# Light-and-sound toy guitar

**Who and why**
- Children from 3 to 6 who want to perform before they can play. Parents want music at once, with no tuning and no loose bits.

**What it does**
- Looks like an electric guitar, with a solid-coloured neck and a frosted body that glows in at least three colours.
- Three tunes, each started by one touch, and one sound effect made by a movement that a guitarist makes.
- A full-colour sea picture on the face, which survives wiping and picking.
- Worn on a strap of 850 to 1,200 mm.

**Targets**
- 100,000 a year.
- Fits a box of 570 x 190 x 55 mm inside, without the strap; at least 450 mm long.
- At most 500 g with cells.
- Controls need no more than 3 N.
- 8 hours of playing on one set of ordinary alkaline cells that any shop sells.

**Safety and abuse**
- Made to EN 71-1 and EN 62115, sound level included.
- Strap anchors, and any control that can be gripped, stay on under a 90 N pull.
- The strap lets go below 25 N in any direction, but carries the toy by one end.
- The head takes a 30 N knock from front or back.
- Survives drops from 850 mm on to a hard floor.
- Cells reached only with a screwdriver, by a fastener that stays with its cover; a 30 N push on the screwdriver loosens nothing. A reversed cell does no harm.
- Indoor use, 0 to 40 °C; no water protection.

**Cost**
- Factory cost under €6.00, packed, without cells, for a €25 shelf price.

**Maker and suppliers**
- A mid-sized toy firm with moulding, printing, sewing and assembly lines. Its suppliers cover metal pressing, die casting, wire forming, rubber, wood, textiles, packaging, circuit boards and standard electrical parts.

---

**What the brief really loads**

Two demands shape the toy more than the tunes do. A 30 N knock on the head acts almost half a metre from the tail, so the neck joint is the structural problem. And a strap about a metre long is a loop round a child's neck, so its ends must let go below 25 N while their anchors hold 90 N.

Real strings would need tension, tuning and ends that can't come loose. The €6.00 decides against them: strings, pegs and frets are moulded relief. Three buttons start the tunes, and a tremolo lever gives the guitarist's movement.

**Cells, lever and the depth of the body**

Blue light wants about 3 V, so two cells are too few and I take three, for 4.5 V. At the worst draw of 0.9 W that is 200 mA. An AA cell of about 2 Ah lasts 10 hours; an AAA of about 1 Ah would last 5, short of the 8 asked. Cells in the neck would fit end to end, but would make the toy head-heavy on its strap. They go side by side in the lower body, at a pitch of 16 mm.

The lever belongs beside the bridge, which puts its pivot above the battery box. Moving it clear of the box would take it away from the bridge, so I stack them: 2 mm back, 14.8 mm bay, 1.6 mm roof, 11.6 mm for the lever's works and 2 mm face. The body is 32 mm deep.

**A glowing body with a picture on it**

The two shells are injection moulded PP, 2 mm thick. PP is cheap, tough in a drop and translucent by nature; clear polycarbonate would cost more and still need frosting. PP takes ink badly, so the picture is a printed PP film, 0.2 mm thick, laid in the mould and flush with the face, with no edge to pick at. Four LEDs lie flat at the corners of the main board and beam sideways into the rim, which the film leaves free.

A speaker grille would cut through the picture, so the 28 mm speaker faces backwards through five slots. The child's clothes will muffle it somewhat.

**Holding the neck**

One pair of full-length shells would avoid the joint, but the neck must be solid-coloured, and that means two-colour tools 500 mm long. I make the neck separately, as two ABS halves: ABS is stiffer than PP and takes print. A tongue runs 46 mm into the body. Four screws in two rows 31 mm apart pass through the rear shell and both neck halves into the front shell. The knock lands 288 mm beyond the upper row: 30 × 288 / 31 ≈ 280 N on the lower row. The upper row takes the knock as well, 310 N, or 155 N a screw if the shells' ribs took nothing. Half the spacing would nearly double that.

**Buttons and lever**

Each ABS cap, 10.4 mm across, runs in a sleeve 5.5 mm long and rests on a silicone dome with a carbon pill. The dome is both spring and switch, which saves a bought switch and a return spring per button. The pill meets the board after 0.8 mm; at 1.4 mm the cap's skirt lands on the board, so a blow bypasses the dome. One mould serves all three colours.

The lever and its crank are acetal, which runs well on PP and stands bending. The stem turns in a sleeve of the front shell, and the crank's end in a socket on the battery box. Six splines, one wider, allow one position only. The crank swings 18° between stops and closes a bought leaf switch.

The return spring is 1.2 mm stainless wire, 1.5 turns at 18.8 mm mean diameter. With its legs it gives about 3.3 N·mm per degree. Wound 25° at rest and 43° at full swing, it makes 82 and 142 N·mm, or 1.3 and 2.2 N at the finger, 64 mm out.

**A strap that lets go**

Each end of the 15 mm webbing is sewn round an acetal ring with two sprung jaws, whose barbs snap into an eye. The eye's foot is trapped in the body's seam and must take the 90 N; the barbs hook only 0.85 mm and have sloped backs, so a pull cams them out. A sewn-through strap would hold better and fail the brief.

**Batteries and adults**

The PP door hooks in with two tabs and closes with one M3 screw, kept captive by a nylon washer. A tapping screw in plastic would wear with every change of cells, so the M3 runs in a steel nut. An ABS bridge on two screws 22 mm apart backs the nut: 30 N at mid-span gives 165 N·mm, about 28 MPa. Ribs stand 0.3 mm proud of the plus contacts, so the flat end of a reversed cell stays off them as long as they lie against the wall.

**Making it for the money**

All plastic mouldings part with a straight pull, without slides; the seam forms the notches for the eyes, and windows under the door's catches free them. Contacts are stamped steel with nickel plating, held by folded tags. Film and foam pad are die-cut. Speaker, switches, LEDs, wire, nut and screws are bought. Twenty-six of the screws are the same 2.6 × 8; only the four through the tongue are longer.

**Assembly**

The front shell takes the centre plate and the lever from its face. Lying face down, it then takes the spring, crank, leaf switch, buttons and button board, the screwed-up neck and the two eyes. The rear shell is filled separately with contacts, nut, speaker and main board. One plug joins the halves; they are tested, closed and screwed. Cells and door follow, and the sewn strap snaps on last.

**Check against the brief**

- Size: met, at about 506 × 170 × 46 mm over the tail eye and lever, within 570 × 190 × 55 mm and above 450 mm.
- Mass: met, estimated at 370 to 420 g with cells, of 500 g allowed.
- Tunes, effect and colours: provided for, with three buttons, a lever and four colours; the sound circuit and its tunes are still to be designed.
- Control force: the lever's spring asks for 2.2 N at the tip, before friction; buttons are estimated at 1.6 to 2.1 N. Both, and the slide switch, to be tested.
- Playing time: met by calculation, 10 hours against 8, if the circuit keeps to 0.9 W, though the blue lamp fades on tired cells.
- Battery access: met, by one captive screw. Screwdriver push: met by calculation, 28 MPa against 40.
- Reversed cells: the ribs keep them off while the contacts lie against the wall, but the contacts have 0.4 mm of play in their slots. **Missed** at full play, which exceeds the ribs' 0.3 mm: a reversed cell can then touch, be charged by the other two and leak or burst. Before release the ribs must grow by 0.4 mm; at 0.7 mm proud they still let the shortest pip, 1.0 mm, reach its contact. To be tested.
- Strap length: met, about 1,010 mm between the rings, of 850 to 1,200 mm.
- Strap release: estimated at 12 to 13 N along the strap and 8 N at least, about twice the toy's weight. **Missed narrowly** at worst: up to 26 N square to the face with high friction. I will trim the barbs on first samples, before release, and test the pull every way: they must still carry the toy. The model still has the untrimmed barbs, and the battery ribs at 0.3 mm.
- 90 N pull: on a straight pull an eye's two 2.2 × 4 mm sides see 5 MPa, against acetal's 60; a sideways pull and the foot's hold in the PP seam are still to be worked out. The lever should stay on, but the crank has little margin and the face may whiten round the sleeve from about 65 N. Before release the face must be thickened round the sleeve, and the crank's hollow post too. To be tested.
- 30 N knock: about 33 MPa at worst, in a cross rib of the rear neck half, against 40 for a brief load. The front half can't carry it alone. To be tested.
- Drops, sound level, wear of the picture and the rest of both standards: to be tested.
- Use at 0 to 40 °C: not shown. PP turns brittle near 0 °C, so a grade must be chosen for that and drop-tested cold.
- 100,000 a year: cavities and cycle times still to be worked out.
- Cost: not costed, and must be, against €6.00, before tools are ordered. Relief strings, PP shells, slide-free tools, shared buttons and common screws serve it.

Some weak spots I accept. The shallow front shell may bow by about 0.8 mm before its screws draw it flat. Its 1.5 mm ribs, made thick to limit that bow, may sink faintly under the picture. The ends of the battery box are 3.5 mm thick, 3.9 mm once their ribs have grown, and will sink out of sight, and the seam's lip is only 0.9 mm thick.

design.py (build123d, millimetres) builds the pieces and their assembly, and ends with product, the parts list, where each made piece names the folder of its shop programs. Its other words: bodies: what moves as one, the first standing still; joins: how the copies of a body hold; joints: a tree, each at 0 in the pose drawn; flexible: thin and springy; stops: copies that meet at the end of a range; springs: their two ends; cables: drawn only; order: each copy with the way it comes from, and how far; show: about six seconds of the product at work; stands: false if it is held, hung or bolted down; bends: pressed aside as the other moves; in_place: wound, tied or threaded where it sits; yearly: how many are made in a year; spec: the ratings, loads, sizes and flows of such a product; turn: leaves its place by turning. Part 1 of 2:

FILE: design.py
"""Light-and-sound toy guitar. Pieces are drawn face up: x across, y from the tail up the neck, z out of the face, z = 0 at the seam."""

import math

from build123d import *


# Mouldings
WALL, THIN, RIB = 2, 1.6, 1.1
DRAFT, RIB_DRAFT = 1.5, 0.6  # degrees
PLAY, ROOT_R = 0.2, 0.5
BODY_LIP_H, NECK_LIP_H, LIP_PLAY = 1, 1.5, 0.15
BOSS, PILOT, CLEAR = 5.5, 2, 2.8  # for 2.6 tapping screws
POST, HEAD_BORE = 8.4, 5.4  # hollow posts that sink the screw heads
SCREW_D, SCREW_L, TONGUE_SCREW_L = 2.6, 8, 12

# Body; outlines are corners (x, y, radius)
BOUT = [(16.5, 0, 91.5), (85, 21, 75.5), (85, 107.5, 79.5)]
BODY = [*BOUT, (58.5, 162, 62.5), (68, 225.5, 20), (43.5, 231, 7.5), (30, 216, 13.5), (-38, 216, 28), (-48.5, 252, 7.5),
        (-60, 243.5, 7.5), (-69.5, 222.5, 51), (-57, 155.5, 51), *[(-x, y, r) for x, y, r in reversed(BOUT)]]
FRONT, BACK, BODY_EDGE = 10, -22, 6  # depths
CEILING, FLOOR = FRONT - WALL, BACK + WALL
WAIST_X, WAIST_Y = 50, 160
RIM_SCREWS = [(-54, 232.5, 85, 18), (53.5, 216.5, 40, 14), (-WAIST_X, WAIST_Y, 180, 14), (WAIST_X, WAIST_Y, 0, 14), (-73, 101, 170, 14),
              (73, 101, 10, 14), (-68.5, 48, 210, 14), (68.5, 48, -30, 14), (0, 30, -90, 30)]  # x, y, angle and length of the rib to the wall
BODY_SCREWS = [s[:2] for s in RIM_SCREWS]
TONGUE_X, TONGUE_ROWS, SEAT_END = 10.5, (171, 202), 215  # four screws clamp both halves of the neck between the shells
TONGUE_SCREWS = [(x, y) for y in TONGUE_ROWS for x in (-TONGUE_X, TONGUE_X)]
FRONT_RIB, FRONT_RIB_Z = 1.5, 3  # the shallow front shell stays flat if its long ribs shrink nearly as much as its face
WIRE_D, CLIP_W, CLIP_H, CLIP_SLOT = 1, 6, 6.5, 4.5  # forks that hold the leads clear of the crank, leaves and posts
KEY_CLIPS, LEAF_CLIPS, CELL_CLIP, SPEAKER_CLIP = [(-33, 178), (-27, 153)], [(-38, 104), (-27, 140)], (31, 96), (-35, 96)
FILM_T = 0.2
FILM_BOUT = [(13, 25, 66), (66, 42, 56), (67, 106, 55), (43, 155, 45)]
FILM = [*FILM_BOUT, (52, 212, 8), (23, 210, 2), (23, 203, 2), (-24, 203, 2), (-26, 193, 4), (-37, 193, 6), (-44, 204, 3.5), (-50, 198, 3.5),
        (-44, 186, 20), *[(-x, y, r) for x, y, r in reversed(FILM_BOUT)]]  # an in-mould label, flush with the face; its print is left off

# Neck
NECK_FRONT, NECK_BACK, NECK_WALL = 13.5, -12, 2.4
NECK_FRONT_EDGE, NECK_BACK_EDGE = 2, 4
HEEL_W, HEEL_Y, TONGUE_Y = 41.5, 207, WAIST_Y + 1
HEEL = [(HEEL_W / 2, TONGUE_Y, 5), (HEEL_W / 2, 215.5, 4.5), (16.7, 217.5, 2)]
NECK = [*HEEL, (13.8, 418, 22), (28.5, 438.5, 9), (20.5, 457.5, 25), (19.5, 474, 8), (27, 482, 12.5), (24.5, 503.5, 12.5),
        (2.5, 497.5, 12.5), (-22.5, 430.5, 12), (-13.8, 418, 17), *[(-x, y, r) for x, y, r in reversed(HEEL)]]
NECK_SCREWS = [(0, 228), (0, 295), (0, 362), (0, 428), (15, 490)]
SPINES, CUP_WALL = [(-TONGUE_X, 280), (0, 460), (TONGUE_X, 280)], 1.4  # x and end of each rib
NUT_Y, NUT_W, NUT_STEPS = 406, 23, [(3.5, 1), (8, 0.5)]  # length and height of each step
PEG_D, PEG_H = 9, 3
PEGS = [(-11.2 + 6.4 * k, 436 + 15.3 * k) for k in range(4)]
BADGE = [(11, 459, 1), (-4, 444, 12), (0, 429.5, 9), (15, 429.5, 10), (21.5, 445, 12)]
STRING_W, STRING_Z, BRIDGE_PITCH, NUT_PITCH = 1.3, 15, 5.1, 3.9
STRINGS = range(-2, 3)
STRING_ENDS = [(-9.5, 433), (-2.8, 449), (2.7, 464), (5, 466), (10.5, 480)]
FRETBOARD = [(13.4, 218.5, 2), (11.4, NUT_Y - PLAY, 0.5)]  # a sunk field, ink-jet printed after moulding; its print is left off
FRETBOARD_Z, FRETS, FRET_Y, FRET_PITCH = NECK_FRONT - 0.3, 6, 252.5, 24.5
FRET_W, FRET_H, FRET_L, FRET_TAPER = 1.4, 0.7, 21.5, 0.6

# Centre plate
PLATE_H, PLATE_WALL = 3, 1.5
WAIST = [(20, 120, 2.5), (20, 133, 30), (16.3, 157, 90), (20, 195, 2.5)]
PICKUP, PICKUP_H = [(HEEL_W / 2, 187.5, 4), (HEEL_W / 2, HEEL_Y - 0.1, 2.2)], 4
BRIDGE, BRIDGE_H = [(HEEL_W / 2, 105.5, 6), (HEEL_W / 2, 128, 3)], 4.2
PLATE_TIERS = [(WAIST, PLATE_H), (PICKUP, PICKUP_H), (BRIDGE, BRIDGE_H)]
PICKUP_STUDS, STUD_D = [(-15.2, 195.5), (15.2, 195.5)], 5.5
SADDLE_Y, SADDLE_W, SADDLE_L, SADDLE_H, NOTCHES, NOTCH_PITCH, NOTCH_D = 116, 37, 3.6, 1.2, 6, 5.5, 1.6
PLATE_SCREWS, CUP_Z = [(0, 111), (0, 180)], 3

# Buttons
KEYS, KEY_PITCH = Location((-41, 210.3), -45), 12.5
KEY_ROW = [(k * KEY_PITCH, 0) for k in (-1, 0, 1)]
BUTTON_D, BUTTON_PROUD, BEZEL_D, BEZEL_H = 10.4, 2.2, 13.4, 0.5
BUTTON_PLAY, GUIDE_END, FLANGE_D, FLANGE_T = 0.3, 5, 11.9, 1.2  # the round flanges clear each other at any turn and play
STROKE, PILL_GAP, PILL_D, PILL_T = 1.4, 0.9, 3, 0.5
DOME_D, DOME_H, DOME_LEG_D, DOME_BARB_D, DOME_LEGS = 8.8, 4.2, 1.3, 1.7, [(0, -3.7), (0, 3.7)]
BARB_L, DOME_TAIL_D, DOME_TAIL_L = 1.2, 0.9, 4  # the tail comes through the board first and draws the barb after it
VENT_W, VENT_H = 1, 0.3
KEY_LEG_HOLES = [(x + u, y + v) for x, y in KEY_ROW for u, v in DOME_LEGS]
BOARD_T, KEY_BOARD_TOP = 1.6, 1
KEY_BOARD = [(-20, -13, 4), (24, -13, 4), (24, -1, 4), (18, 6, 4), (-20, 6, 6)]
KEY_SCREWS = [(-16, -9.5), (20.3, -7)]
KEY_PADS = [(3 + 2.5 * k, -10) for k in range(4)]  # green, pink, yellow, common

# Lever; what lies inside is placed from the pivot
PIVOT_AT, SWING = (19, 85), 18
PIVOT = Pos(PIVOT_AT)
LEVER = [(0.5, -11.5, 7), (20, 15, 10), (20, 65, 4.5), (10, 65, 4.5), (10, 18, 4), (-11, 0.5, 7)]
LEVER_Z, LEVER_H, LEVER_EDGE = 12.5, 10.5, 1.6
LEVER_CORES = [(2.8, 8, 2.6), (7.4, 3.8, 2.4), (9, 9.8, 4), (13.6, 15, 4.2), (15, 21.5, 4), (15, 28, 4.4)]  # x, y, diameter; round, so that the elbow bears twisting
LEVER_POCKET = (15, 47), 5.2, 30  # middle, width, length
LEVER_STUDS = [(15, 53.5, 6), (15, 44, 6), (15, 31, 6), (15, 24.5, 3), (15, 20, 3)]  # x, y, diameter
STEM_D, STEM_END, STEM_BOSS_Z, SLEEVE_D, SLEEVE_END, COLLAR_D, END_PLAY = 13, 0.6, 12, 16.4, 4, 16.4, 0.15
SPLINES, SPLINE_R = [3.4, 2, 2, 2, 2, 2], 5.4  # widths; the wide one lets the crank on in one position only
CRANK_Z, CRANK_T, CRANK_W, HUB_D, LUG_D = -1, 3, 12, 19, 3
JOURNAL_END, SOCKET_D, SOCKET_H = -3.3, 13, 2.3
COIL_R, COIL_WIRE, COIL_PITCH, COIL_TURNS, COIL_Z, PRELOAD = 9.4, 1.2, 1.3, 1.5, 5, 25
# The spring lies slack while the crank goes on; then its long leg is sprung over the post, which reaches past all the coil's play
CRANK_LEG, POST_LEG, POST_END = 17, 24, 2.5
SPRING_LUG, SWITCH_LUG = (13, COIL_R + (COIL_WIRE + LUG_D) / 2), (-16, 0)
SPRING_POST = (POST_LEG - 5, -SPRING_LUG[1])
STOP_ANGLE, STOP_R, STOP_L, STOP_W = 32, 26, 24, 6
LEAF_SWITCH = PIVOT * Pos(-44, 3.5, 2.5)
LEAF_L, LEAF_TAIL, LEAF_GAP, LEAF_EAR_T, LEAF_SCREW, LEAF_PEG = 31, 8, 2.5, 2.5, (0, -8), (0, 7)
FILM_HOLES = [*[(spot, BOSS + 2) for spot in PLATE_SCREWS], (PIVOT_AT, COLLAR_D + 1)]

# Battery box for three AA cells (IEC LR6, 14.5 x 50.5 at most)
BOX_Y, BOX_W, BOX_L, BOX_Z, BAY = 88, 47, 57.6, -5.2, 16
CELL_D, CELL_L, CELL_Z = 14.3, 50.3, -12.5
CONTACT_T, CONTACT_W, CONTACT_H, DIMPLE_D, DIMPLE_H = 0.4, 8, 11, 1.6, 1.2
TERMINAL, LINK = (CONTACT_W, [0]), (CONTACT_W + BAY, [-BAY / 2, BAY / 2])  # width and dimples
TAG_W, TAG_L, TAG_HOLE, TAG_EYE, TAG_ROOT, TAG_R = 3.6, 6.5, 1.5, 4.5, 1.5, 0.2
TAG_TIP = TAG_ROOT + math.pi / 2 * (TAG_R + CONTACT_T / 2)
TAG_FOLD = Pos(0, -TAG_ROOT, -TAG_R) * Rot(90, 0, 0) * Pos(0, TAG_TIP, TAG_R)
SLOT_T, GUARD_T, GUARD_GAP = 0.8, 1.9, 6.2  # the guards stand 0.3 proud of the dimples: a reversed cell stays off them, the shortest pip (1.0) reaches
GUARD_Z, LIP_Z, RAMP = CELL_Z - 3.5, CELL_Z - 2, 30  # beside the plates the guards rise as ramps, which lead the cell's rim in
CELL_SPRING_D, CELL_SPRING_WIRE = 5.2, 0.5
CELL_SPRING_L = BOX_L - CELL_L - 2 * CONTACT_T - DIMPLE_H
BOX_ENDS = [Location((0, BOX_Y), turn) * Pos(0, -BOX_L / 2) for turn in (0, 180)]  # each has a terminal at -BAY and a link at BAY / 2
DOOR_Y, DOOR_SCREW, DOOR_TABS, TAB_W, TAB_L = 51, (0, 128), (-12, 12), 8, 2.5
DOOR = [(26.5, DOOR_Y, 2), (26.5, 119.5, 2), (6.5, 119.5, 2), (6.5, 134.5, 6)]
DOOR_CUP_D, DOOR_SEAT, DOOR_CUP_Z = 9.4, -19.4, -17.9
NUT_AF, NUT_Z = 5.5, -15.4  # ISO 4032 M3
RETAINER_Z, RETAINER_T, RETAINER_W, RETAINER_SPAN = -12, 2.5, 9, 22  # a bridge, which takes the screwdriver's push on the nut

# Speaker, main board and power switch
SPEAKER_AT, SPEAKER_Z, SPEAKER_D, SPEAKER_H, SPEAKER_RIM, SPEAKER_CUP = Pos(-33, 33), FLOOR + 1, 28, 5, 2, 13.5
SPEAKER_RIM_H, SPEAKER_TRAY, SPEAKER_FLOOR = 0.6, 2.6, 22
SPEAKER_PADS = [(x, -(SPEAKER_FLOOR + SPEAKER_CUP) / 4, -SPEAKER_TRAY - 1.1) for x in (-1.4, 1.4)]
GRILLE, GRILLE_R, GRILLE_SLOT = range(-8, 9, 4), 11, 2
PAD_D, PAD_T, PAD_SQUEEZE = 12, 2, 0.6
CLAMP_AT, CLAMP_Z, CLAMP_D, CLAMP_SPAN = SPEAKER_AT * Rot(0, 0, -20), SPEAKER_Z + SPEAKER_H + PAD_T - PAD_SQUEEZE, 16, 41
MAIN_AT, MAIN_Z, MAIN_W, MAIN_L = Pos(0, 146.5), -12.5, 90, 22
MAIN_SCREWS = [(-41.5, 0), (41.5, 0)]
POWER_PADS, SOUND_PADS = [(16, -9), (13, -9)], [(-13, -9.3), (-10, -9.3)]
PLUG_PINS, PLUG_H = [(-24, 6 - 2 * k) for k in range(6)], 6  # JST PH header for the leads of the front shell: common, three keys, lever switch
LAMP_X, LAMP_Y, LAMP_LEAN = 36, 8, 22  # four LEDs lie flat at the board's corners and beam into the frosted rim of each horn and bout
LAMPS = [Location((side * LAMP_X, end * LAMP_Y), end * (90 - side * LAMP_LEAN)) for end in (1, -1) for side in (-1, 1)]
LAMP_PINS, LAMP_Z, LAMP_SET = [(0, -1.27), (0, 1.27)], 3, 3.8  # cathode and anode; height of the axis, and the leads' run to their bend
SWITCH_AT, SWITCH_SIZE, SWITCH_KNOB, SWITCH_TRAVEL = (22, 0), (11.6, 4, 5), (2.5, 2, 4), 2.5
DISH_W, DISH_L, DISH_R, DISH_Z, DISH_SLOPE = 20, 16, 6, -19.3, 30  # the knob ends 0.5 below the back, in a finger dish
SWITCH_PINS = [(k * SWITCH_TRAVEL, 0) for k in (-1, 0, 1)]

# Strap
EYE_D, EYE_HOLE, EYE_T = 8, 3.6, 4
HORN_EYE, HORN_STEM = Location((-52.5, 254), -2), [(6.8, 7.2), (5.6, 11.2), (8.2, 14.5)]  # collar, shank and foot: width, reach
HORN_FLARE = 27  # the foot widens to bear on both walls of the horn
TAIL_EYE, TAIL_STEM = Location((0, -2.2), 180), [(7.6, 4.4), (14, 11)]
# The rings are sewn into the strap first and then snapped on the eyes; a pull along the strap frees them at about 12 N, so the strap is no fixed loop
RING_L, RING_W, RING_T, RING_BAR, RING_SLOT, RING_GAP = 18, 21, 2, 2, 1.6, 2.3
JAW_X, JAW_ROOT, JAW_W = -2.2, 5.5, 3  # the jaws' noses span the eye's hole, so that a slanted pull can't tip one into it
BARB_X, BARB_BACK = 1.1, 35  # the barbs' backs slope past their friction angle, so that a ring can't hang on one of them
BARB_TIP, JAW_LEAD = 0.75, 25  # the lead-in is shallow, since the push that snaps a ring on also draws its jaws shut
HORN_RING, TAIL_RING = HORN_EYE * Rot(0, 0, 229), TAIL_EYE * Rot(0, 0, 6) * Rot(0, 8, 0) * Pos(-0.6, 0, -0.3)
STRAP_W, STRAP_T, LAP, LOOP_R, LOOP_SLACK, STRAP_HANG = 15, 1, 15, 1.7, 0.1, 23
# How it lies: straight run, then slant, angle and mean radius of the curl that follows
DRAPE = [(LAP, 0, -20, 3), (6, 0, 200, LOOP_R), (28, -14, 38, 13), (12, 40, -58, 33), (25, -51, 61, 23), (20, 48, -20, 25),
         (5, 52, -85, 15), (13, 6, -37, 37), (16, 58, -66, 27), (20, -10, 43, 27), (57, 1, -84, 22), (27, 0, -79, 28),
         (29, 0, -51, 46), (174, -2, -84, 52), (3.5, -2, -89, 10), (11, 51, -18, 14), (3.5, 56, -40, 12), (34.5, -47, 59, 10),
         (10, 4, -34, 10), (22.9, 0, 200, LOOP_R), (6, 0, -20, 3)]
POSE = Pos(0, 0, 16.5) * Rot(90, 0, 0)

BASE, OUTWARD, CUT = (Align.CENTER, Align.CENTER, Align.MIN), (Align.MIN, Align.CENTER, Align.MIN), Mode.SUBTRACT


def tan(degrees):
    return math.tan(math.radians(degrees))


def mirrored(half):
    return [*half, *[(-x, y, r) for x, y, r in reversed(half)]]


def outline(corners, inset=0):
    with BuildSketch() as sketch:
        Polygon(*[c[:2] for c in corners], align=None)
        for x, y, r in corners:
            fillet(sketch.vertices().sort_by_distance((x, y, 0))[0], r)
        if inset:
            offset(amount=-inset, kind=Kind.INTERSECTION)
    return sketch.face()


def oblong(w, l, r=0):
    with BuildSketch() as sketch:
        RectangleRounded(w, l, r) if r else Rectangle(w, l)
    return sketch.face()


def hexagon(flats):
    with BuildSketch() as sketch:
        RegularPolygon(flats / 2, 6, major_radius=False)
    return sketch.face()


def drafted(face, root, tip, edge=0, angle=DRAFT):
    """A body that narrows from the height root to the height tip, where its edge is rounded."""
    with BuildPart() as body:
        extrude(face, abs(tip - root), dir=(0, 0, 1))
        draft(body.faces().sort_by(Axis.Z)[1:-1], Plane.XY, angle)
        if edge:
            fillet(body.edges().group_by(Axis.Z)[-1], edge)
    return Pos(0, 0, root) * (body.part if tip > root else body.part.mirror(Plane.XY))


def hollow(corners, root, tip, edge, wall=WALL):
    """The room inside drafted(outline(corners), root, tip, edge)."""
    return drafted(outline(corners, wall), root, tip - math.copysign(wall, tip - root), max(edge - wall, 0.4))


def lip(corners, wall, height):
    """The inner half of a rear wall, carried on past the seam."""
    with BuildPart() as ring:
        extrude(outline(corners, (wall + LIP_PLAY) / 2), height)
        extrude(outline(corners, wall), height, mode=CUT)
    return ring.part


def rebate(corners, wall, height):
    extrude(outline(corners, (wall - LIP_PLAY) / 2), height + PLAY, mode=CUT)


def post(d, root, tip, mode=Mode.ADD):
    """A drafted round post, d across at its tip."""
    with Locations(Location((0, 0, root), (180 * (tip < root), 0, 0))):
        Cone(d / 2 + abs(tip - root) * tan(RIB_DRAFT), d / 2, abs(tip - root), align=BASE, mode=mode)


def block(w, l, root, tip, mode=Mode.ADD, r=0):
    """A drafted rib or pocket, w by l at its tip."""
    grow = 2 * abs(tip - root) * tan(RIB_DRAFT)
    add(drafted(oblong(w + grow, l + grow, r), root, tip, angle=RIB_DRAFT), mode=mode)


def bore(d, z0, z1):
    with Locations((0, 0, min(z0, z1))):
        Cylinder(d / 2, abs(z1 - z0), align=BASE, mode=CUT)


def pilot(mouth, end):
    post(PILOT + 0.05 - 2 * abs(end - mouth) * tan(RIB_DRAFT), mouth, end, CUT)


def boss(root, tip):
    """A screw boss with a fillet at its foot."""
    height = abs(tip - root)
    r = BOSS / 2 + height * tan(RIB_DRAFT)
    with BuildPart() as body:
        with BuildSketch(Plane.XZ) as profile:
            Polygon((0, -0.5), (r + 1, -0.5), (r + 1, -0.1), (r, -0.1), (BOSS / 2, height), (0, height), align=None)
            fillet(profile.vertices().sort_by_distance((r, 0, 0))[0], ROOT_R)
        revolve(axis=Axis.Z)
    with Locations(Location((0, 0, root), (180 * (tip < root), 0, 0))):
        add(body.part)
    pilot(tip, root + math.copysign(0.6, root - tip))


def screw_post(back, tip=0):
    post(POST, back + WALL / 2, tip)
    post(HEAD_BORE, back, tip - WALL, CUT)
    bore(CLEAR, tip - WALL, tip)


def tongue_cups(d, face):
    """Cups in a neck half for the shell's posts, d across; their floors meet at the seam, where the screws clamp them."""
    floor = math.copysign(WALL, face)
    with Locations(*TONGUE_SCREWS):
        post(d + 2 * CUP_WALL, face - floor / 2, 0)
        post(d, face, floor, CUT)
        bore(CLEAR, floor, 0)


def wire_clip(root):
    tip = root - math.copysign(CLIP_H, root)
    block(CLIP_W, THIN, root, tip)
    block(WIRE_D, 2 * THIN, tip, tip + math.copysign(CLIP_SLOT, root), CUT)


def stud(d, root, tip, edge):
    add(drafted(Face(Wire.make_circle(d / 2)), root, tip, edge))


def string(points, root):
    """A round-topped rib through the points."""
    with BuildPart() as rib:
        for start, end in zip(points, points[1:]):
            run = Vector(end) - Vector(start)
            with BuildSketch(Plane((*start, root), x_dir=(-1, 0, 0), z_dir=(0, 1, 0))) as section:
                Trapezoid(STRING_W, STRING_Z - root, 90 - DRAFT, align=(Align.CENTER, Align.MIN))
                fillet(section.vertices().group_by(Axis.Y)[-1], 0.5)
            extrude(amount=run.length, dir=run.normalized())
    return rib.part


def neck_notch(tip, edge):
    """The way of the neck through a body shell."""
    return Pos(0, HEEL_Y + 15 - 2 * PLAY) * drafted(oblong(HEEL_W + PLAY, 30, edge and edge + 0.5), 0, tip, edge)


def eye_notches():
    with BuildPart() as notches:
        for place, stem in (HORN_EYE, HORN_STEM), (TAIL_EYE, TAIL_STEM):
            width, reach = stem[-2]
            with Locations(place * Pos(0, 2.5 - reach)):
                Box(width + PLAY, 7, EYE_T + PLAY)
    return notches.part


def body_room(face):
    """The inside of a body shell, less the ribs that tie its bosses to the wall and seat the eyes' feet."""
    with BuildPart() as room:
        add(hollow(BODY, 0, face, BODY_EDGE))
        for x, y, angle, length in RIM_SCREWS:
            with Locations(Location((x, y), angle) * Pos(length / 2, 0)):
                block(length, RIB, face, math.copysign(EYE_T + PLAY, face) / 2, CUT)
        width, reach = TAIL_STEM[-1]
        with Locations(TAIL_EYE * Pos(0, -reach - RIB)):
            block(width + 3 * RIB, RIB, face, 0, CUT)
            with Locations((0, reach / 2)), GridLocations(width + 2 * RIB, 0, 2, 1):
                block(RIB, reach, face, 0, CUT)
    return room.part


def seat_ribs(face, tip, rib, x, rows, span):
    """Ribs along and across the neck's tongue, which lead a knock on the neck into the walls."""
    with BuildPart() as ribs:
        with Locations((0, (WAIST_Y + SEAT_END) / 2)), GridLocations(2 * x, 0, 2, 1):
            block(rib, SEAT_END - WAIST_Y, face, tip)
        with Locations(*[(0, y) for y in rows]):
            block(span, rib, face, tip)
        add(hollow(BODY, 0, face + math.copysign(WALL, face), BODY_EDGE, WALL / 2), mode=Mode.INTERSECT)
    return ribs.part

def make_front_shell():
    with BuildPart() as shell:
        add(drafted(outline(BODY), 0, FRONT, BODY_EDGE))
        add(body_room(FRONT), mode=CUT)
        add(seat_ribs(CEILING, FRONT_RIB_Z, FRONT_RIB, (HEEL_W + FRONT_RIB) / 2 + 1.5 * PLAY, [WAIST_Y], 2 * WAIST_X - BOSS + 1))
        rebate(BODY, WALL, BODY_LIP_H)
        add([neck_notch(FRONT + 1, 0), eye_notches(), make_picture_film()], mode=CUT)
        with Locations(*BODY_SCREWS):
            boss(CEILING, 0)
        with Locations(*TONGUE_SCREWS):
            boss(CEILING, WALL)
        with Locations(*KEY_CLIPS, *LEAF_CLIPS):
            wire_clip(CEILING)
        with Locations(KEYS):
            with Locations(*KEY_ROW):
                stud(BEZEL_D, FRONT - 1, FRONT + BEZEL_H, 0.3)
                post(BEZEL_D, CEILING + 1, GUIDE_END)  # the button's guide
                post(BUTTON_D + BUTTON_PLAY, GUIDE_END, FRONT + BUTTON_PROUD, CUT)
            with Locations(*KEY_SCREWS):
                boss(CEILING, KEY_BOARD_TOP)
        with Locations(*PLATE_SCREWS):  # cups for the centre plate's posts
            post(BOSS + 2 * THIN, CEILING, CUP_Z)
            post(BOSS + PLAY, FRONT, CUP_Z + THIN, CUT)
            bore(CLEAR, CUP_Z, FRONT)
        with Locations(PIVOT):  # the lever's bearing, spring post and stops
            post(COLLAR_D, FRONT, LEVER_Z - END_PLAY)
            post(SLEEVE_D, CEILING, SLEEVE_END)
            post(STEM_D + PLAY, LEVER_Z, SLEEVE_END, CUT)
            with Locations(SPRING_POST):
                post(LUG_D, CEILING, POST_END)
            for angle, side in (STOP_ANGLE, 1), (STOP_ANGLE - SWING, -1):
                with Locations(Rot(0, 0, angle) * Pos(STOP_R, side * (CRANK_W + 0.05) / 2)):
                    with Locations((0, side * (STOP_L + THIN) / 2)):
                        block(THIN, STOP_L, CEILING, CRANK_Z)
                    with Locations((0, side * THIN / 2)):
                        block(STOP_W, THIN, CEILING, CRANK_Z)
        with Locations(LEAF_SWITCH):
            with Locations(LEAF_SCREW):
                boss(CEILING - LEAF_SWITCH.position.Z, 0)
            with Locations(LEAF_PEG):
                post(LUG_D, CEILING - LEAF_SWITCH.position.Z, 0)
                post(PILOT, 0, -LEAF_EAR_T)
    return shell.part


def cell_guards():
    """One end of the battery box: y = 0 is its wall."""
    with BuildPart() as guards:
        with BuildSketch(Plane.YZ):
            top = GUARD_Z - GUARD_T / tan(RAMP)
            Polygon((-1, BOX_Z), (-1, top), (-PLAY, top - PLAY / tan(RAMP)), (GUARD_T, GUARD_Z), (GUARD_T + (BOX_Z - GUARD_Z) * tan(RIB_DRAFT), BOX_Z), align=None)
        extrude(amount=(BOX_W + 1) / 2, both=True)
    return guards.part


def switch_dish(root, tip, grow=0):
    return MAIN_AT * Pos(SWITCH_AT) * drafted(oblong(DISH_W + 2 * grow, DISH_L + 2 * grow, DISH_R + grow), root, tip, 1, DISH_SLOPE)


def make_rear_shell():
    with BuildPart() as shell:
        add(drafted(outline(BODY), 0, BACK, BODY_EDGE))
        add(body_room(BACK), mode=CUT)
        add(lip(BODY, WALL, BODY_LIP_H))
        add([neck_notch(NECK_BACK, NECK_BACK_EDGE), eye_notches()], mode=CUT)
        with Locations((0, HEEL_Y + 15)):
            Box(HEEL_W + PLAY, 30, BODY_LIP_H, align=BASE, mode=CUT)
        add(seat_ribs(FLOOR, NECK_BACK, RIB, TONGUE_X, TONGUE_ROWS, 3 * WAIST_X))
        with Locations(*BODY_SCREWS):
            screw_post(BACK)
        with Locations(*TONGUE_SCREWS):
            screw_post(BACK, -WALL)
        with Locations(CELL_CLIP, SPEAKER_CLIP):
            wire_clip(FLOOR)
        # battery box
        add(drafted(outline(mirrored(DOOR), -PLAY - THIN), FLOOR, FLOOR + THIN))
        add(drafted(outline(mirrored(DOOR), -PLAY), FLOOR, BACK, angle=-DRAFT), mode=CUT)
        with Locations(*[(x, DOOR_Y - TAB_L - 0.5, FLOOR) for x in DOOR_TABS]):  # the door's tabs swing in here and hook under the wall
            Box(TAB_W + 0.6, TAB_L + 6, THIN, align=(Align.CENTER, Align.MIN, Align.MIN), mode=CUT)
        with Locations(PIVOT):  # the socket's wall runs down the side of the box, which it would otherwise overhang
            post(SOCKET_D - PLAY, FLOOR, BOX_Z + THIN + SOCKET_H)
        with Locations((0, BOX_Y)):
            block(BOX_W + 2 * THIN, BOX_L + 2 * THIN, FLOOR, BOX_Z + THIN, r=THIN)
            block(BOX_W, BOX_L, FLOOR, BOX_Z, CUT)
            with GridLocations(BAY, 0, 2, 1):
                block(1, BOX_L, BOX_Z, LIP_Z)
        for end in BOX_ENDS:
            add(end * cell_guards())
            with Locations(end):
                for x, width in (-BAY, CONTACT_W), (BAY / 2, CONTACT_W + BAY):
                    with Locations((x, SLOT_T / 2)):
                        block(width + PLAY, SLOT_T, FLOOR, BOX_Z, CUT)
                        block(TAG_W + PLAY, SLOT_T, BOX_Z, BOX_Z + THIN, CUT)
                    with Locations((x, GUARD_T)):
                        block(width + PLAY + 2 * (BOX_Z - LIP_Z) * tan(RIB_DRAFT), 2 * GUARD_T - SLOT_T, FLOOR, LIP_Z, CUT)
                        add(Pos(0, 0.5) * drafted(oblong(width + PLAY, 2), LIP_Z, LIP_Z + 1, angle=RAMP), mode=CUT)  # bevels the slot's lips
                with Locations(*[(k * BAY, GUARD_T) for k in (-1, 0, 1)]):
                    block(GUARD_GAP, 2 * GUARD_T - SLOT_T, FLOOR, BOX_Z, CUT)
        with Locations(DOOR_SCREW):
            post(DOOR_CUP_D + 2 * PLAY + 2 * THIN, FLOOR, NUT_Z - 0.8)
            post(NUT_AF + 4, FLOOR, RETAINER_Z)
            post(DOOR_CUP_D + 3 * PLAY, FLOOR, DOOR_CUP_Z, CUT)
            bore(7.4, DOOR_CUP_Z, NUT_Z - THIN)
            bore(3.4, FLOOR, NUT_Z)
            add(drafted(hexagon(NUT_AF + PLAY), RETAINER_Z, NUT_Z, angle=RIB_DRAFT), mode=CUT)
            with GridLocations(RETAINER_SPAN, 0, 2, 1):
                boss(FLOOR, RETAINER_Z)
        with Locations(PIVOT):  # the lever's second bearing, on the roof of the box
            post(POST + 2 * PLAY, BOX_Z + THIN + SOCKET_H, BOX_Z + THIN, CUT)
        # speaker seat and grille
        with Locations(SPEAKER_AT):
            post(SPEAKER_D + 3, FLOOR, SPEAKER_Z + 2)
            bore(SPEAKER_D + 2 * PLAY, SPEAKER_Z, SPEAKER_Z + 2)
            bore(SPEAKER_D - 2 * SPEAKER_RIM, FLOOR, SPEAKER_Z)
        with BuildSketch(Plane.XY.offset(BACK) * SPEAKER_AT):
            for y in GRILLE:
                with Locations((0, y)):
                    SlotOverall(2 * math.sqrt(GRILLE_R**2 - y**2), GRILLE_SLOT)
        extrude(amount=WALL, mode=CUT)
        with Locations(CLAMP_AT), GridLocations(CLAMP_SPAN, 0, 2, 1):
            boss(FLOOR, CLAMP_Z)
        add(switch_dish(FLOOR, DISH_Z + THIN, WALL / 2))
        add(switch_dish(BACK, DISH_Z), mode=CUT)
        with Locations(MAIN_AT):
            with Locations(*MAIN_SCREWS):
                boss(FLOOR, MAIN_Z)
            with Locations((*SWITCH_AT, DISH_Z)):
                Box(SWITCH_KNOB[0] + SWITCH_TRAVEL + 1, SWITCH_KNOB[1] + 1, THIN, align=BASE, mode=CUT)
    return shell.part


def tongue_step(wall):
    """What lies above the neck's tongue, which dips under the face of the body."""
    return Pos(0, HEEL_Y + PLAY + wall - 30) * drafted(oblong(HEEL_W + 10, 60), NECK_FRONT + 1, CEILING - wall)


def neck_room(wall):
    return hollow(NECK, 0, NECK_FRONT, NECK_FRONT_EDGE, wall) - tongue_step(wall)


def spines(face):
    """The ribs that tie a neck half's bosses to each other and to its walls, and carry its bending past the heel."""
    start = TONGUE_Y + WALL / 2
    with BuildPart() as ribs:
        for x, end in SPINES:
            with Locations((x, (start + end) / 2)):
                block(RIB, end - start, face, math.copysign(PLAY, face))
        with Locations(*NECK_SCREWS):
            block(2 * HEEL_W, RIB, face, math.copysign(PLAY, face))
    return ribs.part


def make_neck_front():
    with BuildPart() as neck:
        add(drafted(outline(NECK), 0, NECK_FRONT, NECK_FRONT_EDGE))
        add([tongue_step(0), neck_room(NECK_WALL) - spines(NECK_FRONT)], mode=CUT)
        rebate(NECK, NECK_WALL, NECK_LIP_H)
        for length, height in NUT_STEPS:
            with Locations((0, NUT_Y + length / 2)):
                add(drafted(oblong(NUT_W, length, 0.5), NECK_FRONT, NECK_FRONT + height, 0.3))
        add(drafted(outline(BADGE), NECK_FRONT, NECK_FRONT + 0.6, 0.4))
        add(drafted(outline(mirrored(FRETBOARD)), NECK_FRONT, FRETBOARD_Z), mode=CUT)
        for k in range(FRETS):
            with Locations((0, FRET_Y + k * FRET_PITCH)):
                add(drafted(oblong(FRET_L - k * FRET_TAPER, FRET_W, 0.6), FRETBOARD_Z, FRETBOARD_Z + FRET_H, 0.4))
        add([string([(k * BRIDGE_PITCH, HEEL_Y + 2 * PLAY), (k * NUT_PITCH, NUT_Y + 1), peg], FRETBOARD_Z) for k, peg in zip(STRINGS, STRING_ENDS)])
        with Locations(*PEGS):
            stud(PEG_D, NECK_FRONT, NECK_FRONT + PEG_H, 1.5)
            stud(2.5, NECK_FRONT + PEG_H, NECK_FRONT + PEG_H + 0.4, 0.3)
            post(PEG_D - 2 * WALL, NECK_FRONT - NECK_WALL, NECK_FRONT + PEG_H - WALL, CUT)
        with Locations(*NECK_SCREWS):
            post(BOSS, NECK_FRONT - NECK_WALL, 0)
            pilot(0, NECK_FRONT - NECK_WALL)
        tongue_cups(BOSS + 2 * PLAY, CEILING)
        with Locations(PLATE_SCREWS[1]):  # room for the front shell's cup
            post(BOSS + 2 * THIN + 3 * PLAY, 0, CEILING, CUT)
    return neck.part


def make_neck_rear():
    with BuildPart() as neck:
        add(drafted(outline(NECK), 0, NECK_BACK, NECK_BACK_EDGE))
        add(hollow(NECK, 0, NECK_BACK, NECK_BACK_EDGE, NECK_WALL) - spines(NECK_BACK), mode=CUT)
        add(lip(NECK, NECK_WALL, NECK_LIP_H))
        with Locations(*NECK_SCREWS):
            screw_post(NECK_BACK)
        tongue_cups(POST + PLAY, NECK_BACK)
    return neck.part


def plate_room(wall):
    with BuildPart() as room:
        for corners, height in PLATE_TIERS:
            add(hollow(mirrored(corners), FRONT, FRONT + height, 1, wall))
    return room.part


def make_centre_plate():
    top = FRONT + BRIDGE_H
    with BuildPart() as plate:
        for corners, height in PLATE_TIERS:
            add(drafted(outline(mirrored(corners)), FRONT, FRONT + height, 1))
        for k in STRINGS:
            add(string([(k * BRIDGE_PITCH, SADDLE_Y), (k * BRIDGE_PITCH, HEEL_Y - 2 * PLAY)], FRONT + PLATE_H))
        add(plate_room(PLATE_WALL), mode=CUT)
        with Locations(*PICKUP_STUDS):
            stud(STUD_D, FRONT + PICKUP_H, FRONT + PICKUP_H + 0.8, 0.5)
        with Locations((0, PICKUP_STUDS[0][1])):
            block(2 * PICKUP_STUDS[1][0], RIB, FRONT + PICKUP_H, FRONT + PICKUP_H + 0.3)
        with Locations((0, SADDLE_Y)):
            add(drafted(oblong(SADDLE_W, SADDLE_L, 0.8), top, top + SADDLE_H, 0.5))
            with Locations((0, -NOTCH_D)), GridLocations(NOTCH_PITCH, 0, NOTCHES, 1):
                bore(NOTCH_D, top, top + SADDLE_H)
            with Locations((0, 6)), GridLocations(BRIDGE_PITCH, 0, NOTCHES, 1):
                block(RIB, 8, top, top + 0.4)
        for spot, height in zip(PLATE_SCREWS, (BRIDGE_H, PLATE_H)):
            with Locations(spot):
                post(BOSS, FRONT + height - PLATE_WALL, CUP_Z + THIN)
                pilot(CUP_Z + THIN, CUP_Z + SCREW_L + 0.6)
    return plate.part


def make_picture_film():
    with BuildPart() as film:
        with BuildSketch(Plane.XY.offset(FRONT - FILM_T)):
            add(outline(FILM))
            for spot, d in FILM_HOLES:
                with Locations(spot):
                    Circle(d / 2, mode=CUT)
        extrude(amount=FILM_T)
    return film.part


def make_button():
    """z = 0 is the face of the flange that meets the end of its guide."""
    top, board = FRONT + BUTTON_PROUD - GUIDE_END, KEY_BOARD_TOP - GUIDE_END
    with BuildPart() as button:
        add(drafted(Face(Wire.make_circle(BUTTON_D / 2 + top * tan(RIB_DRAFT))), 0, top, 1, RIB_DRAFT))
        post(FLANGE_D, 0, board + STROKE)  # the flange runs on as a skirt, which ends the stroke on the board
        post(DOME_D + 0.6, board + STROKE, -FLANGE_T, CUT)
        post(BUTTON_D - 2.6, -FLANGE_T, top - THIN, CUT)
        post(PILL_D, top - THIN, board + DOME_H - 0.1)  # the plunger presses the dome by 0.1
    return button.part


def make_contact_dome():
    r, pill = DOME_D / 2, PILL_GAP + PILL_T
    with BuildPart() as dome:
        with BuildSketch(Plane.XZ):
            Polygon((3, 0), (r, 0), (r, 1), (3.5, 1), (2.2, 2.9), (2.2, DOME_H), (0, DOME_H), (0, pill), (PILL_D / 2, pill),
                    (PILL_D / 2, 2.6), (1.8, 2.6), (3, 0.8), align=None)
        revolve(axis=Axis.Z)
        Box(DOME_D + 1, VENT_W, VENT_H, align=BASE, mode=CUT)  # lets the air out and in
        with Locations(*DOME_LEGS):
            post(DOME_LEG_D - 0.1, 0, -BOARD_T)
            with Locations(Pos(0, 0, -BOARD_T) * Rot(180, 0, 0)):
                Cone(DOME_BARB_D / 2, DOME_TAIL_D / 2, BARB_L, align=BASE)
                Cylinder(DOME_TAIL_D / 2, BARB_L + DOME_TAIL_L, align=BASE)
    return dome.part


def make_carbon_pill():
    with BuildPart() as pill:
        with Locations((0, 0, PILL_GAP)):
            Cylinder(PILL_D / 2, PILL_T, align=BASE)
    return pill.part


def make_button_board():
    with BuildPart() as board:
        extrude(outline(KEY_BOARD), BOARD_T)
        with Locations(*KEY_SCREWS):
            bore(CLEAR, 0, BOARD_T)
        with Locations(*KEY_LEG_HOLES):
            bore(DOME_LEG_D, 0, BOARD_T)
        with Locations(*KEY_PADS):
            bore(1, 0, BOARD_T)
    return board.part


def make_main_board():
    with BuildPart() as board:
        extrude(oblong(MAIN_W, MAIN_L, 2), BOARD_T)
        with Locations(*MAIN_SCREWS):
            bore(CLEAR, 0, BOARD_T)
        with Locations(*POWER_PADS, *SOUND_PADS):
            bore(1, 0, BOARD_T)
        with Locations(*PLUG_PINS):
            bore(0.75, 0, BOARD_T)
        with Locations(*LAMPS), Locations(*LAMP_PINS):
            bore(0.9, 0, BOARD_T)
        with Locations(SWITCH_AT), Locations(*SWITCH_PINS):
            bore(0.9, 0, BOARD_T)
    return board.part

def make_lever():
    top = LEVER_Z + LEVER_H
    with BuildPart() as lever:
        add(drafted(outline(LEVER), LEVER_Z, top, LEVER_EDGE))
        for x, y, d in LEVER_CORES:
            with Locations((x, y)):
                post(d, LEVER_Z, top - WALL, CUT)
        with Locations(LEVER_POCKET[0]):
            block(*LEVER_POCKET[1:], LEVER_Z, top - WALL, CUT, r=2.5)
        for x, y, d in LEVER_STUDS:
            with Locations((x, y)):
                stud(d, top, top + 0.7, 0.5)
        post(STEM_D - PLAY, LEVER_Z, STEM_END)  # a tube, fluted for the crank's splines
        post(POST + 0.1, STEM_END, top - WALL, CUT)
        boss(top - WALL, STEM_BOSS_Z)
        for place, width in zip(PolarLocations(SPLINE_R - PLAY / 2, len(SPLINES)), SPLINES):
            with Locations(place * Pos(0, 0, STEM_END)):
                Box(WALL, width + PLAY, SLEEVE_END - STEM_END, align=OUTWARD, mode=CUT)
    return lever.part


def make_crank():
    hub = SLEEVE_END - END_PLAY
    with BuildPart() as crank:
        with BuildSketch(Plane.XY.offset(CRANK_Z)):
            SlotCenterPoint(Vector(SWITCH_LUG) / 2, SWITCH_LUG, LUG_D + 2)
            with Locations(Rot(0, 0, STOP_ANGLE)):
                RectangleRounded(STOP_R + 3, CRANK_W, 1.5, align=(Align.MIN, Align.CENTER))
        extrude(amount=CRANK_T)
        post(HUB_D, CRANK_Z, hub)
        with Locations(SPRING_LUG, SWITCH_LUG):
            post(LUG_D, CRANK_Z + CRANK_T, CEILING - 1)
        post(STEM_D + 0.1, hub, STEM_END - PLAY, CUT)
        for place, width in zip(PolarLocations(SPLINE_R, len(SPLINES)), SPLINES):
            with Locations(place * Pos(0, 0, CRANK_Z)):
                Box(WALL, width, hub - CRANK_Z, align=OUTWARD)
        post(POST, CRANK_Z, JOURNAL_END)
        post(POST, CRANK_Z, STEM_BOSS_Z)  # reaches up the stem to the lever's boss
        post(HEAD_BORE, JOURNAL_END, STEM_BOSS_Z - WALL, CUT)
        bore(CLEAR, STEM_BOSS_Z - WALL, STEM_BOSS_Z)
    return crank.part


def make_lever_spring():
    leg = Vector(0, -CRANK_LEG)
    with BuildPart() as spring:
        with BuildLine() as wire:
            coil = Helix(COIL_PITCH, COIL_TURNS * COIL_PITCH, COIL_R)
            Line(coil @ 0 + leg, coil @ 0)
            Line(coil @ 1, coil @ 1 + Vector(0, -POST_LEG))
        with BuildSketch(Plane(coil @ 0 + leg, z_dir=leg)):
            Circle(COIL_WIRE / 2)
        sweep(path=wire.wire())
    return spring.part


def make_switch_leaf():
    with BuildPart() as leaf:
        with Locations(((LEAF_L - LEAF_TAIL) / 2, 0, 2)):
            Box(LEAF_L + LEAF_TAIL, 0.2, 3)
    return leaf.part


def make_leaf_switch_base():
    with BuildPart() as base:
        with BuildSketch():
            SlotCenterPoint((Vector(LEAF_SCREW) + Vector(LEAF_PEG)) / 2, LEAF_PEG, 8)
        extrude(amount=-LEAF_EAR_T)
        Box(8, 7, 4.5, align=BASE)
        with GridLocations(0, LEAF_GAP, 1, 2):
            add(make_switch_leaf(), mode=CUT)
        for spot, d in (LEAF_SCREW, CLEAR), (LEAF_PEG, PILOT + PLAY):
            with Locations(spot):
                bore(d, -LEAF_EAR_T, 0)
    return base.part


def make_battery_door():
    with BuildPart() as door:
        add(drafted(outline(mirrored(DOOR)), FLOOR, BACK, 0.4))
        with Locations(*[(x, DOOR_Y + (1.5 - TAB_L) / 2, FLOOR) for x in DOOR_TABS]):
            Box(TAB_W, TAB_L + 1.5, 1.5, align=BASE)
        with Locations((0, BOX_Y)), GridLocations(BAY, 0, 2, 1):
            block(RIB, BOX_L - 6, FLOOR, FLOOR + 3)
        with Locations(DOOR_SCREW):
            post(DOOR_CUP_D, FLOOR, DOOR_CUP_Z)
            post(6.2, BACK, DOOR_SEAT, CUT)
            bore(3.2, DOOR_SEAT, DOOR_CUP_Z)
    return door.part


def make_nut_retainer():
    with BuildPart() as retainer:
        with BuildSketch():
            SlotCenterToCenter(RETAINER_SPAN, RETAINER_W)
        extrude(amount=RETAINER_T)
        post(NUT_AF, 0, -0.9)
        bore(3.4, -1, RETAINER_T)
        with GridLocations(RETAINER_SPAN, 0, 2, 1):
            bore(CLEAR, 0, RETAINER_T)
    return retainer.part


def contact_corners(width):
    """A contact in the flat: y = 0 stands on the floor of the box, and its tag passes through."""
    return mirrored([(TAG_W / 2, -TAG_L, 1), (TAG_W / 2, 0, 0.2), (width / 2, 0, 0.5), (width / 2, CONTACT_H, 1)])


def contact_blank(width, dimples):
    with BuildPart() as plate:
        extrude(outline(contact_corners(width)), CONTACT_T)
        for z, mode in (CONTACT_T, Mode.ADD), (0, CUT):
            with Locations(*[(x, BOX_Z - CELL_Z, z) for x in dimples]):
                Cone(DIMPLE_D / 2 + DIMPLE_H, DIMPLE_D / 2, DIMPLE_H, align=BASE, mode=mode)
        with Locations((0, -TAG_EYE)):
            bore(TAG_HOLE, 0, CONTACT_T)
    return plate.part


def contact(width, dimples):
    """As fitted, with the tag folded over behind the box."""
    blank = contact_blank(width, dimples)
    with BuildPart() as plate:
        add(blank)
        split(bisect_by=Plane.XZ.offset(TAG_ROOT), keep=Keep.BOTTOM)
        revolve(plate.faces().sort_by(Axis.Y)[0], Axis((0, -TAG_ROOT, -TAG_R), (1, 0, 0)), 90)
        add(TAG_FOLD * blank.split(Plane.XZ.offset(TAG_TIP)))
    return plate.part


def make_contact_link():
    return contact(*LINK)


def make_terminal():
    return contact(*TERMINAL)


def make_cell_spring():
    with BuildPart() as spring:
        Cylinder(CELL_SPRING_D / 2, CELL_SPRING_L, align=BASE)
        bore(CELL_SPRING_D - 2 * CELL_SPRING_WIRE, 0, CELL_SPRING_L)
    return spring.part


def make_speaker_clamp():
    with BuildPart() as clamp:
        with BuildSketch():
            Circle(CLAMP_D / 2)
            SlotCenterToCenter(CLAMP_SPAN, 7)
        extrude(amount=THIN)
        post(CLAMP_D - 1, THIN, THIN + 2)
        bore(CLAMP_D - 1 - 2 * RIB, THIN, THIN + 2)
        block(CLAMP_SPAN - 8, RIB, THIN, THIN + 2)
        block(RIB, CLAMP_D - 2, THIN, THIN + 2)
        with GridLocations(CLAMP_SPAN, 0, 2, 1):
            bore(CLEAR, 0, THIN)
    return clamp.part


def make_speaker_pad():
    """Foam, drawn at its free thickness; the clamp squeezes it on the magnet."""
    with BuildPart() as pad:
        Cylinder(PAD_D / 2, PAD_T, align=BASE)
    return pad.part


def eye(stem, flare=0):
    with BuildPart() as ring:
        Cylinder(EYE_D / 2, EYE_T)
        fillet(ring.edges().filter_by(GeomType.CIRCLE), 0.8)
        bore(EYE_HOLE, -EYE_T, EYE_T)
        fillet(ring.edges(Select.LAST).filter_by(GeomType.CIRCLE), 0.3)
    with BuildPart() as piece:
        with BuildSketch() as sketch:
            start = EYE_HOLE / 2 + 0.9
            for width, reach in stem:
                angle = flare if (width, reach) == stem[-1] else 0
                with Locations((0, -(start + reach) / 2)):
                    Trapezoid(width + 2 * (reach - start) * tan(angle), reach - start, 90 - angle)
                start = reach
            fillet(sketch.vertices(), 0.28)
        extrude(amount=EYE_T / 2, both=True)
        fillet(piece.edges().group_by(Axis.Z)[0] + piece.edges().group_by(Axis.Z)[-1], 0.25)
        add(ring.part)
    return piece.part


def make_horn_eye():
    return eye(HORN_STEM, HORN_FLARE)


def make_tail_eye():
    return eye(TAIL_STEM)


def make_strap_ring():
    """A triangle with a closed slot for the webbing; its apex is two sprung jaws, whose barbs meet in the eye at the origin."""
    end, root = RING_L + RING_BAR / 2, RING_L - RING_BAR / 2 - RING_SLOT - JAW_W
    barb, mouth = EYE_T / 2 + 0.6, RING_GAP / 2 + (BARB_TIP - JAW_X) * tan(JAW_LEAD)
    jaw = [(end, RING_W / 2, 2), (root + JAW_W, RING_W / 2, 2), (root, JAW_ROOT + JAW_W, 4), (JAW_X, barb + 1.3, 0.8), (JAW_X, mouth, 0.8), (BARB_TIP, RING_GAP / 2, 0.6),
           (BARB_X, RING_GAP / 2, 0.3), (BARB_X + (barb - RING_GAP / 2) * tan(BARB_BACK), barb, 0.5), (root, JAW_ROOT, 0.8)]
    with BuildPart() as ring:
        with BuildSketch():
            add(outline([*jaw, *[(x, -y, r) for x, y, r in reversed(jaw)]]))
            with Locations((RING_L - (RING_BAR + RING_SLOT) / 2, 0)):
                RectangleRounded(RING_SLOT, STRAP_W + 1.4, 0.7, mode=CUT)
        extrude(amount=RING_T / 2, both=True)
        fillet(ring.edges().group_by(Axis.Z)[0] + ring.edges().group_by(Axis.Z)[-1], 0.25)
    return ring.part


def curl(slant, angle, radius, share=1):
    """The move along the strap through a share of one curl, seen square to the curl's axis."""
    r, turn = math.copysign(radius, angle), angle * share
    return Rot(0, 0, -slant) * Pos(0, r * math.radians(turn) * tan(slant), r) * Rot(0, -turn, 0) * Pos(0, 0, -r)


def make_strap():
    half = STRAP_W / 2
    with BuildPart() as strap:
        place, lean = Location(), 0
        for run, slant, angle, radius in [*DRAPE, (LAP, 0, 0, 0)]:
            with BuildSketch(Plane(place)):
                Polygon((-lean, -half), (run - half * tan(slant), -half), (run + half * tan(slant), half), (lean, half), align=None)
            extrude(amount=STRAP_T / 2, both=True)
            place, lean = place * Pos(run, 0), half * tan(slant)
            if angle:
                section = Rot(0, 90, 0) * oblong(STRAP_T, 2 * math.hypot(half, lean))
                loft([place * curl(slant, angle, radius, k / 8) * section for k in range(9)])
                place *= curl(slant, angle, radius) * Rot(0, 0, slant)
    return strap.part


# Bought parts
def screw(d, length, head_d, head_h, point):
    with BuildPart() as piece:
        with BuildSketch(Plane.XZ):
            Polygon((0, -length), (d / 2 - point * 0.5, -length), (d / 2, point - length), (d / 2, 0), (head_d / 2, 0), (head_d / 2, head_h / 2),
                    (head_d / 3, head_h), (0, head_h), align=None)
        revolve(axis=Axis.Z)
        with Locations((0, 0, head_h)), PolarLocations(0, 2, angular_range=180):
            Box(head_d / 2, 0.6, head_h, mode=CUT)
    return piece.part


def make_screw(length=SCREW_L):
    return screw(SCREW_D, length, 4.9, 2.1, 2)


def make_tongue_screw():
    return make_screw(TONGUE_SCREW_L)


def make_door_screw():
    return screw(3, 8, 5.6, 2.4, 0.4)


def make_door_nut():
    with BuildPart() as nut:
        extrude(hexagon(NUT_AF), 2.4)
        bore(3, 0, 2.4)
    return nut.part


def make_retaining_washer():
    with BuildPart() as washer:
        Cylinder(3.5, 0.5, align=BASE)
        bore(3, 0, 0.5)
    return washer.part


def make_cell():
    with BuildPart() as cell:
        Cylinder(CELL_D / 2, CELL_L - 1.2, align=BASE)
        chamfer(cell.edges().filter_by(GeomType.CIRCLE), 0.4)
        Cylinder(2.55, CELL_L, align=BASE)
    return cell.part


def make_speaker_basket():
    a, b, g = SPEAKER_D / 2 - SPEAKER_RIM - 0.8, SPEAKER_FLOOR / 2, -SPEAKER_RIM_H
    with BuildPart() as basket:
        with BuildSketch(Plane.XZ):
            Polygon((0, -SPEAKER_TRAY - 0.5), (b + 0.4, -SPEAKER_TRAY - 0.5), (a + 0.5, g - 0.5), (SPEAKER_D / 2, g - 0.5), (SPEAKER_D / 2, g),
                    (a, g), (b, -SPEAKER_TRAY), (0, -SPEAKER_TRAY), align=None)
        revolve(axis=Axis.Z)
        with PolarLocations((SPEAKER_CUP + SPEAKER_FLOOR) / 4, 6):
            bore(2.2, -SPEAKER_H, 0)
        with Locations((0, 0, -SPEAKER_H)):
            Cylinder(SPEAKER_CUP / 2, SPEAKER_H - SPEAKER_TRAY, align=BASE)
    return basket.part


def make_speaker_cone():
    a, g, c, low = SPEAKER_D / 2 - SPEAKER_RIM, -SPEAKER_RIM_H, SPEAKER_CUP * 0.36, 0.6 - SPEAKER_TRAY
    line = [(0, low + 1.2), (c, low), (a - 2.8, g), (a, g)]
    with BuildPart() as cone:
        with BuildSketch(Plane.XZ):
            Polygon(*line, *[(r, z + 0.25) for r, z in reversed(line)], align=None)
        revolve(axis=Axis.Z)
    return cone.part


def make_speaker_gasket():
    with BuildPart() as gasket:
        Cylinder(SPEAKER_D / 2, SPEAKER_RIM_H, align=(Align.CENTER, Align.CENTER, Align.MAX))
        bore(SPEAKER_D - 2 * SPEAKER_RIM, -SPEAKER_RIM_H, 0)
    return gasket.part


def make_speaker_terminals():
    with BuildPart() as terminals:
        with Locations((0, *SPEAKER_PADS[0][1:])):
            Box(5.1, 3.6, 0.6, align=BASE)
        with Locations(*SPEAKER_PADS):
            Cylinder(1, 0.4)
    return terminals.part


def make_lamp():
    """A 5 mm LED with its leads formed; z = 0 is the top of the board."""
    with BuildPart() as lamp:
        with BuildSketch(Plane.XZ * Pos(LAMP_SET, LAMP_Z)) as half:
            Polygon((0, 0), (8.6, 0), (8.6, 2.5), (1, 2.5), (1, 2.9), (0, 2.9), align=None)
            fillet(half.vertices().sort_by_distance((8.6, 2.5, 0))[0], 2.4)
        revolve(axis=Axis((0, 0, LAMP_Z), (1, 0, 0)))
        with Locations(*[(x, y, LAMP_Z + 0.25) for x, y in LAMP_PINS]):
            Box(LAMP_SET, 0.5, 0.5, align=(Align.MIN, Align.CENTER, Align.MAX))
            Box(0.5, 0.5, LAMP_Z + BOARD_T + 1.25, align=(Align.CENTER, Align.CENTER, Align.MAX))
    return lamp.part


def make_power_switch_body():
    with BuildPart() as body:
        Box(*SWITCH_SIZE, align=BASE)
        with Locations((0, 0, SWITCH_SIZE[2])):
            Box(SWITCH_KNOB[0] + SWITCH_TRAVEL + 0.2, SWITCH_KNOB[1] + 0.2, 2, mode=CUT)
        with Locations(*[(x, y, -1.2) for x, y in SWITCH_PINS]):
            Box(0.6, 0.4, 4)
    return body.part


def make_power_switch_knob():
    with BuildPart() as knob:
        with Locations((-SWITCH_TRAVEL / 2, 0, SWITCH_SIZE[2] - 0.95)):
            Box(*SWITCH_KNOB[:2], SWITCH_KNOB[2] + 0.95, align=BASE)
    return knob.part


# Where the pieces sit
FLIP = Rot(180, 0, 0)
KEY_BOARD_AT, MAIN_BOARD_AT = KEYS * Pos(0, 0, KEY_BOARD_TOP - BOARD_T), MAIN_AT * Pos(0, 0, MAIN_Z)
KEY_SPOTS = [KEYS * Pos(spot) for spot in KEY_ROW]
SPEAKER = SPEAKER_AT * Pos(0, 0, SPEAKER_Z) * FLIP
LAMP_SPOTS = [MAIN_BOARD_AT * Pos(0, 0, BOARD_T) * place for place in LAMPS]
POWER_SWITCH = MAIN_BOARD_AT * Pos(SWITCH_AT) * FLIP
LEAVES = [LEAF_SWITCH * Pos(0, y) for y in (-LEAF_GAP / 2, LEAF_GAP / 2)]
TERMINALS = [end * Pos(-BAY, 0, BOX_Z) * Rot(-90, 0, 0) for end in BOX_ENDS]  # minus, plus
LINKS = [end * Pos(BAY / 2, 0, BOX_Z) * Rot(-90, 0, 0) for end in BOX_ENDS]
BAYS = [BOX_ENDS[1 - k % 2] * Pos(k * BAY, CONTACT_T, CELL_Z) * Rot(-90, 0, 0) for k in (-1, 0, 1)]
FIRST_LOOP = Pos(DRAPE[0][0], 0) * curl(*DRAPE[0][1:]) * Pos(DRAPE[1][0], 0) * curl(*DRAPE[1][1:])
STRAP = HORN_RING * Pos(RING_L + LOOP_SLACK, 0) * Rot(0, 0, STRAP_HANG) * Rot(-90, 0, 0) * Pos(0, 0, -LOOP_R) * FIRST_LOOP.inverse()
